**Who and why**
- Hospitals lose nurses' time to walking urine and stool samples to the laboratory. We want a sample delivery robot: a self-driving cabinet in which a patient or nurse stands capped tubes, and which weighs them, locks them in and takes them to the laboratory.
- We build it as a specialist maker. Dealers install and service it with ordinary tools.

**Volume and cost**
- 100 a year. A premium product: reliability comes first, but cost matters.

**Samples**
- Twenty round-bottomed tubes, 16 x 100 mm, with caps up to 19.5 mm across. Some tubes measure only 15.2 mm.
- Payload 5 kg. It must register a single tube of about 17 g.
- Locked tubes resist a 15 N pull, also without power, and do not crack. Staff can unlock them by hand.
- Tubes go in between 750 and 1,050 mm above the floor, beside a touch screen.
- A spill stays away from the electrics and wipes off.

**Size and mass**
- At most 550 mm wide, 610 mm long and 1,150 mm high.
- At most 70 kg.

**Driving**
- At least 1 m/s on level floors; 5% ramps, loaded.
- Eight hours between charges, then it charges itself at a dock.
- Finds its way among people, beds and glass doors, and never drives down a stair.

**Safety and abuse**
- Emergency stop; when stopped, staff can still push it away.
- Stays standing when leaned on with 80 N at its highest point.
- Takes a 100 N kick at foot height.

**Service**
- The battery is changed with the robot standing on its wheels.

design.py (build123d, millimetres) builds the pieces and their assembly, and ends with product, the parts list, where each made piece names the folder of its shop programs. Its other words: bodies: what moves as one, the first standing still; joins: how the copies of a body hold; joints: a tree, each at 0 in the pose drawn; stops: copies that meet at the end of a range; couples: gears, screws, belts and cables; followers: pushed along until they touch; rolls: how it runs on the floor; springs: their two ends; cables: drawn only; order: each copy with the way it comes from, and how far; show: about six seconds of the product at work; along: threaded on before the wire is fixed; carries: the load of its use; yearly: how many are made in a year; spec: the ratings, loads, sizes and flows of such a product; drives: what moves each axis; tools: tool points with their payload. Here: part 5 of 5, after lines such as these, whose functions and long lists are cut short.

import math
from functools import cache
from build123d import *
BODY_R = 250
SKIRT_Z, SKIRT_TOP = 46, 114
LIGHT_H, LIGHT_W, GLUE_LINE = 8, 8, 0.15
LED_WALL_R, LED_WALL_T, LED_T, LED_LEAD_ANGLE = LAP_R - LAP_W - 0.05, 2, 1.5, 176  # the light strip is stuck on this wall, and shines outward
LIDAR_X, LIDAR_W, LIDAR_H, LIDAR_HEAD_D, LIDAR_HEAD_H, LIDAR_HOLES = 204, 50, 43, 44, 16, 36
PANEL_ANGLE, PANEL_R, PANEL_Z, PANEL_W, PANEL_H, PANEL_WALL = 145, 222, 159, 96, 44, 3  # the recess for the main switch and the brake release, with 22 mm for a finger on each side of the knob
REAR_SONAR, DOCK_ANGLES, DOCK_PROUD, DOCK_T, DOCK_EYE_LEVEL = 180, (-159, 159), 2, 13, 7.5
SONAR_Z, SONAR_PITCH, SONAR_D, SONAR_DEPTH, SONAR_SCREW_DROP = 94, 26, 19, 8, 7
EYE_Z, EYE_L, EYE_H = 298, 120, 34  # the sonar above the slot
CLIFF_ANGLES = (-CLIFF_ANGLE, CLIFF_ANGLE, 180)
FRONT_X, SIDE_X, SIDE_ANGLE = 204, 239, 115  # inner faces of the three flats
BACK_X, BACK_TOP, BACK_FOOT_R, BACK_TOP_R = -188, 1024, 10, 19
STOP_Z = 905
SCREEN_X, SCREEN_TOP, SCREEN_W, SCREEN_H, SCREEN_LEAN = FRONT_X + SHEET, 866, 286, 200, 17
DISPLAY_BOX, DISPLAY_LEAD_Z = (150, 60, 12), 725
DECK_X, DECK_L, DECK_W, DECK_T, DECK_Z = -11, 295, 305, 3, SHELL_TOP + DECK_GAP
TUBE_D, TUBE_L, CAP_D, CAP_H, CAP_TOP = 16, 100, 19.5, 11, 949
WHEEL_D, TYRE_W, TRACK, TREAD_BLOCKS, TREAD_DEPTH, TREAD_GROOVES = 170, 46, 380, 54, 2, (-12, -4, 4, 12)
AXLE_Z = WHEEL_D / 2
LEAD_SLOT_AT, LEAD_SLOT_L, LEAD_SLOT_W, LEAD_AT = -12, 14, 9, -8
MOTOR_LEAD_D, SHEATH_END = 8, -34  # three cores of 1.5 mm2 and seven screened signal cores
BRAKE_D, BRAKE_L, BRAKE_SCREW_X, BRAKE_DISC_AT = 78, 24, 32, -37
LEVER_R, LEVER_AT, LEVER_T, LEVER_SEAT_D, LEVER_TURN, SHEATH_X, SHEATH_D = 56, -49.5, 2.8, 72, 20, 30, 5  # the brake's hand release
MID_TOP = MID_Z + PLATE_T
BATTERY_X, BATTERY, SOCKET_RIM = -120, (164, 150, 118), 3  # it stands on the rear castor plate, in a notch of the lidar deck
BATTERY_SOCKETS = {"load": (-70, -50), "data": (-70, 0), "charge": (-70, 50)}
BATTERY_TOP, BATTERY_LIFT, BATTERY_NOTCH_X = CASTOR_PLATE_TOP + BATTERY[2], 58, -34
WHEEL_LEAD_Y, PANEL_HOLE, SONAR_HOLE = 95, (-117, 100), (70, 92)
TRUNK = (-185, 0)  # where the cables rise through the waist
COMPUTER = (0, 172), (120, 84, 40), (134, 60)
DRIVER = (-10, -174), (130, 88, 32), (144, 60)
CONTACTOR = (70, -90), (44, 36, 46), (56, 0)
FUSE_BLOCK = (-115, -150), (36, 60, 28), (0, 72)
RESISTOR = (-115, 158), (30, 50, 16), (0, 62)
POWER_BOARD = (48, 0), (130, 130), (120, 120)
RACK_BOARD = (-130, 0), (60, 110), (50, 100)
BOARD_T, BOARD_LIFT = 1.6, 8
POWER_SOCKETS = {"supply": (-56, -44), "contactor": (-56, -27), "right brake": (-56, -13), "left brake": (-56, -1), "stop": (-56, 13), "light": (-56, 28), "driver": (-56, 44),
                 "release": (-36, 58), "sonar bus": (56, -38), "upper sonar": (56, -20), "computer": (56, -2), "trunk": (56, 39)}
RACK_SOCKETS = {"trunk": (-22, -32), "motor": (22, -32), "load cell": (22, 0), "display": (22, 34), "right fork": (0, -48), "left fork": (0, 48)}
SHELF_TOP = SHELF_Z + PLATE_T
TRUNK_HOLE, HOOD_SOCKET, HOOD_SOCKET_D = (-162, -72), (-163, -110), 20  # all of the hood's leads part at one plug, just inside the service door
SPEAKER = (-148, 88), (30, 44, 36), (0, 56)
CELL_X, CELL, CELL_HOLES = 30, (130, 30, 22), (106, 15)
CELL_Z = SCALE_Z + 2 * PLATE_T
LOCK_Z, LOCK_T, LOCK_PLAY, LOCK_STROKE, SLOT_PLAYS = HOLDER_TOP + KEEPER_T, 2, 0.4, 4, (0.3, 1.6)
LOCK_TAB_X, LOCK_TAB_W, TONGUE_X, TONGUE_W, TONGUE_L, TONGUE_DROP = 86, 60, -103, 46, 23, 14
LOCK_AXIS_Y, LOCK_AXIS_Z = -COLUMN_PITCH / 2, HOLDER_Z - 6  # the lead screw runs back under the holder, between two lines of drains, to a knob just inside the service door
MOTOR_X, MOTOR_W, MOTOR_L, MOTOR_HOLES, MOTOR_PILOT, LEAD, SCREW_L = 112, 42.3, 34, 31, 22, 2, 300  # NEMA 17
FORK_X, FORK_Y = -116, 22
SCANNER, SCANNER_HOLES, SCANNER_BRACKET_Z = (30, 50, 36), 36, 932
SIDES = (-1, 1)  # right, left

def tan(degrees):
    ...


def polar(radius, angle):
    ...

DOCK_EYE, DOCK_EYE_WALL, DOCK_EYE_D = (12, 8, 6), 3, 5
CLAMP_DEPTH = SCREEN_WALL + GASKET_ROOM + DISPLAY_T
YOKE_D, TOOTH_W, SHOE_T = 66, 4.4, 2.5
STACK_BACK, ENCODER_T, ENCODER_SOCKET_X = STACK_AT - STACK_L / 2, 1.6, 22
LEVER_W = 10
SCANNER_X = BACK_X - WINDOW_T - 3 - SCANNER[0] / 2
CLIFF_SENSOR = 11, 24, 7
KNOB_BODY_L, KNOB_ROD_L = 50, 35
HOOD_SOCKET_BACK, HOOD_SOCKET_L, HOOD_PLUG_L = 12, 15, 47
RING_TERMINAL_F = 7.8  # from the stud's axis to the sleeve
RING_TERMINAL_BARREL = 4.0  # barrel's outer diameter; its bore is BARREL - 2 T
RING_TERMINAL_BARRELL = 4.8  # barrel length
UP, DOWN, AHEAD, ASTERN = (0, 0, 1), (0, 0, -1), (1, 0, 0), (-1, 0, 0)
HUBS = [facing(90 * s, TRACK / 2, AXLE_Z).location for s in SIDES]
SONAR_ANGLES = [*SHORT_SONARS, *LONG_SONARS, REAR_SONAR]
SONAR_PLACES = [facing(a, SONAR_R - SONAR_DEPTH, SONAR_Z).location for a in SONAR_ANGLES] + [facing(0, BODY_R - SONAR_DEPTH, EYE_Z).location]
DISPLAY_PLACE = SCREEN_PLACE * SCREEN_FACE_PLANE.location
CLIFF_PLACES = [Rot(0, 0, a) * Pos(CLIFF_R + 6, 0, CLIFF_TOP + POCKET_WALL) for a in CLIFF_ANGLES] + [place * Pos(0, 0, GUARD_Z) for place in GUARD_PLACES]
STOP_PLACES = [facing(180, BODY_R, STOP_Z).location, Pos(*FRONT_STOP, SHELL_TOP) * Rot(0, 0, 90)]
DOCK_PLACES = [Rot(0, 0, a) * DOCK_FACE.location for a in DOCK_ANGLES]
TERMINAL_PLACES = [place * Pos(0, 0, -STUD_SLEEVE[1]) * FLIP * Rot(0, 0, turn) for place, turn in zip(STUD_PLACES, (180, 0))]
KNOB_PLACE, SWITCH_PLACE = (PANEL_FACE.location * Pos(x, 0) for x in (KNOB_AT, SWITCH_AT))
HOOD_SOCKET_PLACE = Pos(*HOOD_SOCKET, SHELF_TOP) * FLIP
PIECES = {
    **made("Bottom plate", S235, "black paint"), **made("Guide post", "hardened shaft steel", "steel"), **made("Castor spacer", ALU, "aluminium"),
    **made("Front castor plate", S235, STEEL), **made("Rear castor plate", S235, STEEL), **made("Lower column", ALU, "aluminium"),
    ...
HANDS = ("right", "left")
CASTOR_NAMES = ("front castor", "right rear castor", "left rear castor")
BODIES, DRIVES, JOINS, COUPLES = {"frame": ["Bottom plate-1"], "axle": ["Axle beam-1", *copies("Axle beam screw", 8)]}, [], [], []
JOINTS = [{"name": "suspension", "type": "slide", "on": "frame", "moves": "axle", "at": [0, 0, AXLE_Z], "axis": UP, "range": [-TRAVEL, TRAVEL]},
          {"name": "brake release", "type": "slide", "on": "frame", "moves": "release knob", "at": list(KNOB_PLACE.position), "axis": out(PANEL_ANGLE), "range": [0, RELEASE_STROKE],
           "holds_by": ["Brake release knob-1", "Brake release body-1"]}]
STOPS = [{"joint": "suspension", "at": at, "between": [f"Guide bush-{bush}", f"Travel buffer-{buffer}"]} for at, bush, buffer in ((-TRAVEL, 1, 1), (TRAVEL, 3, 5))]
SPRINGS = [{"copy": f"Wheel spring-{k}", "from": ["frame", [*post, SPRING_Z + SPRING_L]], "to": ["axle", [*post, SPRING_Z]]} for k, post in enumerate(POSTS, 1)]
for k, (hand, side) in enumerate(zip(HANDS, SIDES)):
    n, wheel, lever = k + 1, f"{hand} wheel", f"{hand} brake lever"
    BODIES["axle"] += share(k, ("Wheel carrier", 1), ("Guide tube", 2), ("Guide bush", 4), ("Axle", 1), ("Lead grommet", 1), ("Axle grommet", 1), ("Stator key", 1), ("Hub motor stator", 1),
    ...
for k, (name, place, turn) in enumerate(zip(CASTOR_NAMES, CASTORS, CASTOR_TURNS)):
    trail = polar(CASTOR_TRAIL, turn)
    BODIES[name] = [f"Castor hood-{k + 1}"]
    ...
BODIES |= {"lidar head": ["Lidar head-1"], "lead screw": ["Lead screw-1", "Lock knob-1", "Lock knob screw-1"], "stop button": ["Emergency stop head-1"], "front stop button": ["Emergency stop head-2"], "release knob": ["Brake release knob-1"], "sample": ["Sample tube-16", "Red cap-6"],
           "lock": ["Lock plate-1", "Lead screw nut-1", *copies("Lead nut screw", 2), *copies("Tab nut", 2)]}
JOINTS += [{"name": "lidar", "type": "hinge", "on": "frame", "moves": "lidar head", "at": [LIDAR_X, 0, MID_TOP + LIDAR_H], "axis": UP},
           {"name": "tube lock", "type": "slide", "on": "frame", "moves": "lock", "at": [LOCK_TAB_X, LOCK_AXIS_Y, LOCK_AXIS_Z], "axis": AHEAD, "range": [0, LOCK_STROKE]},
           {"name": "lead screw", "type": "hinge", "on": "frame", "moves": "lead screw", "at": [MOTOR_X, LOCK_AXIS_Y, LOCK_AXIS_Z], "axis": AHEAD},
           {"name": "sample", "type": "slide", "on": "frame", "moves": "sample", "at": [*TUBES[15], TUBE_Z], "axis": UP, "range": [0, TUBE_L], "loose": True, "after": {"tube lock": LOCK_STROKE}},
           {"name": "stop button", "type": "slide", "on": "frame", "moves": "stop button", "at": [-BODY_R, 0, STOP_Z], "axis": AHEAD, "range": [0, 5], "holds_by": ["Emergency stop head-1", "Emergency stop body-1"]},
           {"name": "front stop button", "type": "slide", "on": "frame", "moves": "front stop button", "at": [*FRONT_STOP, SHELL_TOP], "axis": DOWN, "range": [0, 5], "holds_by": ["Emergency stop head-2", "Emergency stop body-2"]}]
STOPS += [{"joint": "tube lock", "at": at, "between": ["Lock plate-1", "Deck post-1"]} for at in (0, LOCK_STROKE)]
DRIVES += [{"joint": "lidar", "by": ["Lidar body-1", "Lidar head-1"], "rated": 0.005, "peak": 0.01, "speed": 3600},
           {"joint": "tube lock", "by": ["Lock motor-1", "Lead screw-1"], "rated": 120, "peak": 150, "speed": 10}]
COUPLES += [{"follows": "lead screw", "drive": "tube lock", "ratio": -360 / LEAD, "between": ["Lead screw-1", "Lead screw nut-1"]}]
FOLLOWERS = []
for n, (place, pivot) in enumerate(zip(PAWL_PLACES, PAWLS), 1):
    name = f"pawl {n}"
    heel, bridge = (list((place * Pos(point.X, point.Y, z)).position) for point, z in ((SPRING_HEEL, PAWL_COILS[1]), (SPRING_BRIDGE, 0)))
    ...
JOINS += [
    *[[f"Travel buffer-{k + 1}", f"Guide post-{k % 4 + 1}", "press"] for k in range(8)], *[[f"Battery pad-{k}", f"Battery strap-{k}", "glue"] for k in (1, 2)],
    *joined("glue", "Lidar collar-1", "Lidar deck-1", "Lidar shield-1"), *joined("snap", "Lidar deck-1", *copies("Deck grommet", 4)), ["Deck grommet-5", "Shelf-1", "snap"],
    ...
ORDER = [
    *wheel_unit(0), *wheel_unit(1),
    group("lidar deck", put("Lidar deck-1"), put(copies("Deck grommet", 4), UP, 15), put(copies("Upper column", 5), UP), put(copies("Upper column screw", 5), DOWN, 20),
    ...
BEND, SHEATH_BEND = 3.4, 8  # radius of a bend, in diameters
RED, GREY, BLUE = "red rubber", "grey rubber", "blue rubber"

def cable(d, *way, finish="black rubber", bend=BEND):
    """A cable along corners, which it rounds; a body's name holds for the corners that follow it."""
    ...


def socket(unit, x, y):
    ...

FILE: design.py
def power_socket(name, y=0):
    return POWER_BOARD[0][0] + POWER_SOCKETS[name][0], POWER_SOCKETS[name][1] + y, MID_TOP + BOARD_LIFT + BOARD_T


def rack_socket(name):
    return RACK_BOARD[0][0] + RACK_SOCKETS[name][0], RACK_SOCKETS[name][1], SHELF_TOP + BOARD_LIFT + BOARD_T


def at(point, z):
    return point[0], point[1], z


def arch(start, z, *way):
    """Up from a socket, across at the height z, and down into the last place."""
    return start, at(start, z), *[at(point, z) for point in way], way[-1]


def sonar_socket(k, x, depth=0):
    return tuple((SONAR_PLACES[k] * Pos(x, 2, -15 - depth)).position)


def to_display(y, z):
    """Through the front panel into the back of the display."""
    z += DISPLAY_LEAD_Z
    back_face = DISPLAY_PLACE * Pos(0, 0, -CLAMP_DEPTH - DISPLAY_BOX[2])
    return (FRONT_X - 36, y, z), (back_face.position.X + (back_face.position.Z - z) * tan(SCREEN_LEAN), y, z)


def local(place, *point):
    return tuple((place * Pos(*point)).position)


def battery_socket(name, y=0):
    return BATTERY_X + BATTERY_SOCKETS[name][0], BATTERY_SOCKETS[name][1] + y, BATTERY_TOP + SOCKET_RIM


def terminal(k, run=0):
    return local(TERMINAL_PLACES[k], RING_TERMINAL_F + RING_TERMINAL_BARRELL + run, 0, RING_TERMINAL_BARREL / 2)


def dock_eye(k, x, depth=0):
    return local(DOCK_PLACES[k], x, DOCK_EYE_LEVEL, -DOCK_EYE_WALL - DOCK_EYE[2] - depth)


def cliff_socket(k, depth=0, y=0):
    return local(CLIFF_PLACES[k], -CLIFF_SENSOR[0] / 2 - depth, y, CLIFF_SENSOR[2] / 2)


def cliff_cables(k):
    """One side's cliff sensors branch off the bus at the nearest sonar or dock receiver."""
    side, ahead, behind, eye_z = SIDES[k], len(CLIFF_ANGLES) + k, len(CLIFF_ANGLES) + 2 + k, SONAR_Z + DOCK_EYE_LEVEL
    return [cable(2, cliff_socket(k), cliff_socket(k, 10.5), sonar_socket(side + 1, 0, 12), sonar_socket(side + 1, 0), finish=GREY),
            cable(2, cliff_socket(ahead), *arch(cliff_socket(ahead, 12), 80, sonar_socket(3 + k, 0, 12)), sonar_socket(3 + k, 0), finish=GREY),
            cable(2, cliff_socket(behind), *arch(cliff_socket(behind, 12), eye_z, polar(226, side * 130), dock_eye(k, -3.5 * side, 14))[:-1], dock_eye(k, -3.5 * side), finish=GREY)]


def wheel_cables(k):
    """The motor's lead, which fans out inside the axle, the brake's lead, and the Bowden cable to its lever."""
    side, hub = SIDES[k], HUBS[k]
    lane, loop, brake = side * WHEEL_LEAD_Y, side * 72, side * (TRACK / 2 + BRAKE_DISC_AT - 6)
    lever, lever_z, sheath_z = side * (TRACK / 2 + LEVER_AT), AXLE_Z + LEVER_R, PANEL_Z - 3 * side
    sheath_end = [local(KNOB_PLACE, 0, -3 * side, -KNOB_BODY_L - depth) for depth in (45, 0)]
    return [cable(MOTOR_LEAD_D, *arch(socket(DRIVER, -56 * side, 30), 258 + 10 * k, (4, lane, 146)), (60, loop, 146), "axle", (60, loop, AXLE_Z), (0, loop, AXLE_Z), local(hub, 0, 0, SHEATH_END)),
            cable(5, "axle", *[local(hub, x, 0.8, z) for x, z in ((-1.8, SHEATH_END), (-1.8, LEAD_AT - 0.8), (YOKE_D / 2 - 5, LEAD_AT - 0.8))], bend=3),
            cable(3, "axle", *[local(hub, x, -1.8, z) for x, z in ((2.2, SHEATH_END), (2.2, STACK_BACK + 1.6), (ENCODER_SOCKET_X, STACK_BACK + 1.6))], finish=GREY, bend=3),
            cable(3, *arch(power_socket(f"{HANDS[k]} brake"), 232, (12, side * 30), (12, side * 68), (-5, lane, 171)), (-32, lane, 171), (-32, lane, 149), "axle", (0, brake, 154), (0, brake, AXLE_Z + BRAKE_D / 2), finish=GREY),
            cable(SHEATH_D, f"{HANDS[k]} brake lever", (LEVER_W / 2, lever, lever_z), "axle", (118, lever, lever_z), "frame", (118, 40, sheath_z), (20, sheath_end[0][1], sheath_z), *sheath_end, "release knob", local(KNOB_PLACE, 0, -3 * side, -KNOB_ROD_L), bend=SHEATH_BEND)]


def to_panel(x, y, end):
    """Down through the deck, and along under it to the back of the switch panel."""
    hole = PANEL_HOLE[0] + x, PANEL_HOLE[1] + y
    return at(hole, 171), (-150, 80 + y, 171), *end


SWITCH_TABS = [[local(SWITCH_PLACE, 0, 3.5 * s, -22 - depth) for depth in (14, 0)] for s in SIDES]
SONAR_CHAIN = sorted(range(len(SONAR_ANGLES) - 1), key=SONAR_ANGLES.__getitem__, reverse=True)
SOCKET_CUPS, PLUG_END = (local(HOOD_SOCKET_PLACE, 0, 0, z) for z in (-HOOD_SOCKET_BACK, HOOD_PLUG_L))
HOOD_WALL = [(-40, 224), (90, 208), (FRONT_X - 36, 128)]  # where the hood's leads are tied, outside the shelf


def to_socket(x, y):
    return SOCKET_CUPS[0] + x, SOCKET_CUPS[1] + y, SOCKET_CUPS[2]


# Rails
#   25.6 V, 40 A: battery, 40 A fuse, contactor, motor driver (2 x 15 A, 30 A peak), on 2 x 4 mm2. Each hub motor takes 8 A at its rated torque
#       and 21 A at its peak, on 3 x 1.5 mm2; seven screened cores in the same lead bring back its encoder and its Hall sensors. The driver sheds
#       braking energy into the resistor.
#   25.6 V, 3 A: battery, 7.5 A fuse, main switch, power board, on 1 mm2. The board switches the light strip (0.3 A).
#   Stop, in two channels of opposite polarity, so that a short between them blows the fuse. The two buttons' first contacts, in series, feed the contactor's coil
#       (0.13 A), both brakes (0.25 A each), the plus of the driver's safe torque off, and the resistors that charge the driver before the contactor
#       closes. Their second contacts, in series with that of the brake release, are the return of the safe torque off. The controller reads both
#       channels and the contactor's mirror contact, and starts only if all three agree. Each coil's current dies against a 33 V clamp, so that
#       the brakes fall in within 25 ms.
#   12 V, 1.8 A: the power board's first 3 A converter. It feeds the computer with the lidar (1.5 A), the seven sonars, seven cliff sensors and two
#       dock receivers on the RS-485 bus (0.18 A), and the board's 5 V regulator (0.05 A). The map bars stairs. Near an edge, and whenever its place
#       on the map is in doubt, the robot drives at 0.4 m/s, and at 0.3 m/s down a ramp; it reverses at 0.2 m/s. A cliff sensor drops the brakes without a ramp, 40 ms after
#       it loses the floor: that is 57 mm forward, where the sensors lead the front castor by 75 and the tyres by 114, and 18 mm backward.
#   12 V, 1.7 A: its second 3 A converter, through the trunk to the rack board. That feeds the display with the code reader and the speaker (1 A), the
#       lock motor (0.6 A for 0.4 s, with its coils set to 0.9 A), and a 5 V regulator for its controller, the load cell and the fork sensors (0.1 A).
#   29.2 V, 10 A: from the dock through the two strips to the battery's charge socket, on 2.5 mm2. A diode in the pack keeps the strips dead, and
#       its gauge tells the computer the charge, the temperature and that the dock has made contact.
CABLES = [
    cable(8, *arch(battery_socket("load"), 256, socket(FUSE_BLOCK, 0, 22)), finish=RED),
    cable(8, *arch(socket(FUSE_BLOCK, 0, -22), 290, socket(CONTACTOR, -15, 0)), finish=RED),
    cable(8, *arch(socket(CONTACTOR, 15, 0), 275, socket(DRIVER, 56, -30)), finish=RED),
    cable(4, *arch(battery_socket("data"), 252, (-95, 181), socket(COMPUTER, -50, 9)), finish=GREY),
    cable(3.5, *arch(battery_socket("charge", -4), 214, (-208, 24, 113)), at(terminal(0, 22), 113), terminal(0, 22), terminal(0)),
    cable(3.5, *arch(battery_socket("charge", 4), 214, (-222, 56, 135)), terminal(1, 22), terminal(1), finish=RED),
    cable(3, *arch(socket(FUSE_BLOCK, 6, 0), 244, (-24, -105), (-24, 80), to_panel(-4, -3, ())[0]), *to_panel(-4, -3, SWITCH_TABS[0])[1:], finish=RED),
    cable(3, *arch(power_socket("supply", 2), 238, (-32, -34), (-32, 70), to_panel(-4, 3, ())[0]), *to_panel(-4, 3, SWITCH_TABS[1])[1:], finish=RED),
    cable(3, *arch(socket(FUSE_BLOCK, -6, 0), 238, power_socket("supply", -2))),
    cable(4, *arch(power_socket("contactor"), 263, socket(CONTACTOR, 0, 0)), finish=GREY),
    cable(4, *arch(power_socket("driver"), 248, (17, 20), (17, -174), socket(DRIVER, 56, 0)), finish="yellow rubber"),
    cable(3, *arch(power_socket("release"), 226, (PANEL_HOLE[0] + 2, PANEL_HOLE[1] + 5, 171)), local(KNOB_PLACE, -23, 0, -30), local(KNOB_PLACE, -7, 0, -30), finish="yellow rubber"),
    *wheel_cables(0), *wheel_cables(1),
    cable(4, *arch(socket(DRIVER, -56, -30), 280, (-28, -80), (-28, 80), (-70, RESISTOR[0][1], 245)), (-84, RESISTOR[0][1], MID_TOP + 7), (RESISTOR[0][0] + RESISTOR[1][0] / 2, RESISTOR[0][1], MID_TOP + 7)),
    cable(4, *arch(socket(DRIVER, -56, 0), 274, (-20, -80), (-20, 80), socket(COMPUTER, -50, -27)), finish=GREY),
    cable(5, *arch(power_socket("computer"), 272, socket(COMPUTER, 50, -27))),
    cable(5, *arch(socket(COMPUTER, 50, -9), 282, (110, 40), (146, 22, 250)), (146, 0, 225), (146, 0, MID_TOP + 11), (LIDAR_X - LIDAR_W / 2, 0, MID_TOP + 11), finish=BLUE),
    cable(3, *arch(power_socket("light"), 232, (-20, 62), (PANEL_HOLE[0] + 3, PANEL_HOLE[1] - 3, 171)), (-128, 76, 171), (-160, 82, SKIRT_TOP + LIGHT_H / 2), (-208, 82, SKIRT_TOP + LIGHT_H / 2),
          *[(*polar(r, LED_LEAD_ANGLE), SKIRT_TOP + LIGHT_H / 2) for r in (LED_WALL_R - 16, LED_WALL_R)]),
    cable(4, *arch(power_socket("sonar bus"), 236, at(SONAR_HOLE, SONAR_Z + 2)), sonar_socket(SONAR_CHAIN[0], 6, 25), sonar_socket(SONAR_CHAIN[0], 6), finish=GREY),
    *[cable(4, sonar_socket(a, -8), sonar_socket(a, -8, 18), sonar_socket(b, 8, 18), sonar_socket(b, 8), finish=GREY) for a, b in zip(SONAR_CHAIN, SONAR_CHAIN[1:])],
    *cliff_cables(0), *cliff_cables(1), cable(2, cliff_socket(2, 0, 3), cliff_socket(2, 7, 3), sonar_socket(5, 3, 8.5), sonar_socket(5, 3), finish=GREY),
    cable(4, sonar_socket(SONAR_CHAIN[-1], -6), sonar_socket(SONAR_CHAIN[-1], -6, 25), (90, -82, 176), (-120, -82, 176), (-170, -82, 112), (-212, -82, 112), (-209, -30, SONAR_Z + 2),
          sonar_socket(5, 8, 15), sonar_socket(5, 8), finish=GREY),
    *[cable(2, dock_eye(k, 0), dock_eye(k, 0, 24), (-214, s * 14, SONAR_Z + 10), sonar_socket(5, -2 * s - 3, 10), sonar_socket(5, -2 * s - 3), finish=GREY) for k, s in enumerate(SIDES)],
    cable(4, *arch(power_socket("upper sonar"), EYE_Z + 2, (130, -20), sonar_socket(6, -6, 30))[:-1], sonar_socket(6, -6), finish=GREY),
    # Through the waist: the trunk, the stop's two loops and the display's network lead
    cable(6, *arch(power_socket("trunk"), 310, (TRUNK[0] + 4, 4, 600)), (TRUNK_HOLE[0], TRUNK_HOLE[1] + 4, 690), *arch(rack_socket("trunk"), 792, (TRUNK_HOLE[0], TRUNK_HOLE[1] + 4))[-2::-1], bend=3),
    cable(4, *arch(power_socket("stop"), 298, (TRUNK[0] - 1, -5, 560)), *arch((TRUNK_HOLE[0] - 4, TRUNK_HOLE[1] - 3, 680), 784, to_socket(-5, -2)), finish="yellow rubber"),
    cable(5, *arch(socket(COMPUTER, -50, -9), 292, (TRUNK[0] - 4, 4, 580)), *arch((TRUNK_HOLE[0] + 3, TRUNK_HOLE[1] - 3, 685), 786, to_socket(0, -4)), finish=BLUE),
    # On the shelf; the leads of the weighed rack hang in long, soft loops, clear of the spill pan's way
    cable(4, *arch(rack_socket("display"), 782, (-125, -50), to_socket(5, 0))),
    cable(3, (SPEAKER[0][0], SPEAKER[0][1] - SPEAKER[1][1] / 2, 778), (SPEAKER[0][0], -60, 778), at(to_socket(2, 5), 778), to_socket(2, 5)),
    cable(4, *arch(rack_socket("motor"), 790, (-92, -70, 755)), (-60, -84, 755), (MOTOR_X + MOTOR_L - 5, -84, 755), (MOTOR_X + MOTOR_L - 5, -84, LOCK_AXIS_Z), (MOTOR_X + MOTOR_L - 5, LOCK_AXIS_Y - MOTOR_W / 2 - 5, LOCK_AXIS_Z)),
    cable(3, rack_socket("load cell"), at(rack_socket("load cell"), CELL_Z + 11), (CELL_X - CELL[0] / 2, 0, CELL_Z + 11), finish=GREY),
    *[cable(2.5, *arch(rack_socket(f"{hand} fork"), 796, (-150, s * 127, LOCK_Z - TONGUE_DROP)), *[(x, s * (FORK_Y + 5), LOCK_Z - TONGUE_DROP) for x in (-140, FORK_X - 3.5)], finish=GREY) for hand, s in zip(HANDS, SIDES)],
    # In the hood, and lifted off with it: from the plug to the display and to both stop buttons, and from the code reader to the display
    cable(6, (PLUG_END[0] + 2, *PLUG_END[1:]), (PLUG_END[0] + 2, PLUG_END[1], 660), (-150, -170, 660), *[(x, -y, DISPLAY_LEAD_Z) for x, y in HOOD_WALL], *to_display(-3, 0)),
    cable(4, *arch((PLUG_END[0] - 3.5, *PLUG_END[1:]), 675, (-196, -141, STOP_Z - 5)), (-210, -60, STOP_Z - 5), (-210, -19, STOP_Z - 5), finish="yellow rubber"),
    cable(4, (-210, 19, STOP_Z - 5), (-210, 60, STOP_Z - 5), (-198, 120, STOP_Z - 5), (-198, 120, 850), (-120, 185, 850), *[(*p, 850) for p in HOOD_WALL[:2]],
          *[local(STOP_PLACES[1], x, 5, -25) for x in (50, 19)], finish="yellow rubber"),
    cable(4, (SCANNER_X, SCANNER[1] / 2, 950), (SCANNER_X, 60, 950), (-196, 141, 950), (-196, 141, DISPLAY_LEAD_Z), (-150, 175, DISPLAY_LEAD_Z), *[(*p, DISPLAY_LEAD_Z) for p in HOOD_WALL], *to_display(4, 0)),
]

product = {
    "name": "Hospital specimen delivery robot",
    "yearly": 100,
    "pieces": PIECES,
    "bodies": BODIES,
    "joins": JOINS,
    "joints": JOINTS,
    "stops": STOPS,
    "springs": SPRINGS,
    "couples": COUPLES,
    "followers": FOLLOWERS,
    "drives": DRIVES,
    "tools": [{"on": "Deck-1", "at": [DECK_X, 0, DECK_Z + DECK_T], "payload_kg": 5}],
    "carries": [{"on": ["Deck-1"], "newtons": 50}],
    "rolls": {"along": AHEAD, "wheels": [["right wheel", "Tyre-1"], ["left wheel", "Tyre-2"], *[[f"{CASTOR_NAMES[k // 2]} wheel {k % 2 + 1}", f"Castor wheel-{k + 1}"] for k in range(2, 6)]]},
    "cables": CABLES,
    "order": ORDER,
    "show": [{"move": {"tube lock": LOCK_STROKE}, "seconds": 0.5}, {"move": {"sample": TUBE_L, "lidar": 360}, "seconds": 1}, {"move": {"sample": 0, "lidar": 720}, "seconds": 1},
             {"move": {"tube lock": 0}, "seconds": 0.5}, {"move": {"roll": 60, "front castor swivel": 90, "lidar": 1080}, "seconds": 0.7},
             {"move": {"roll": 660, "front castor wheel 1": 1060, "front castor wheel 2": 1060, "lidar": 2160}, "seconds": 2.5}],
    "spec": {"size": [None, 2 * BODY_R, BACK_TOP], "grams": 55000, "volts": 25.6, "watts": 50, "run_hours": 8},
}
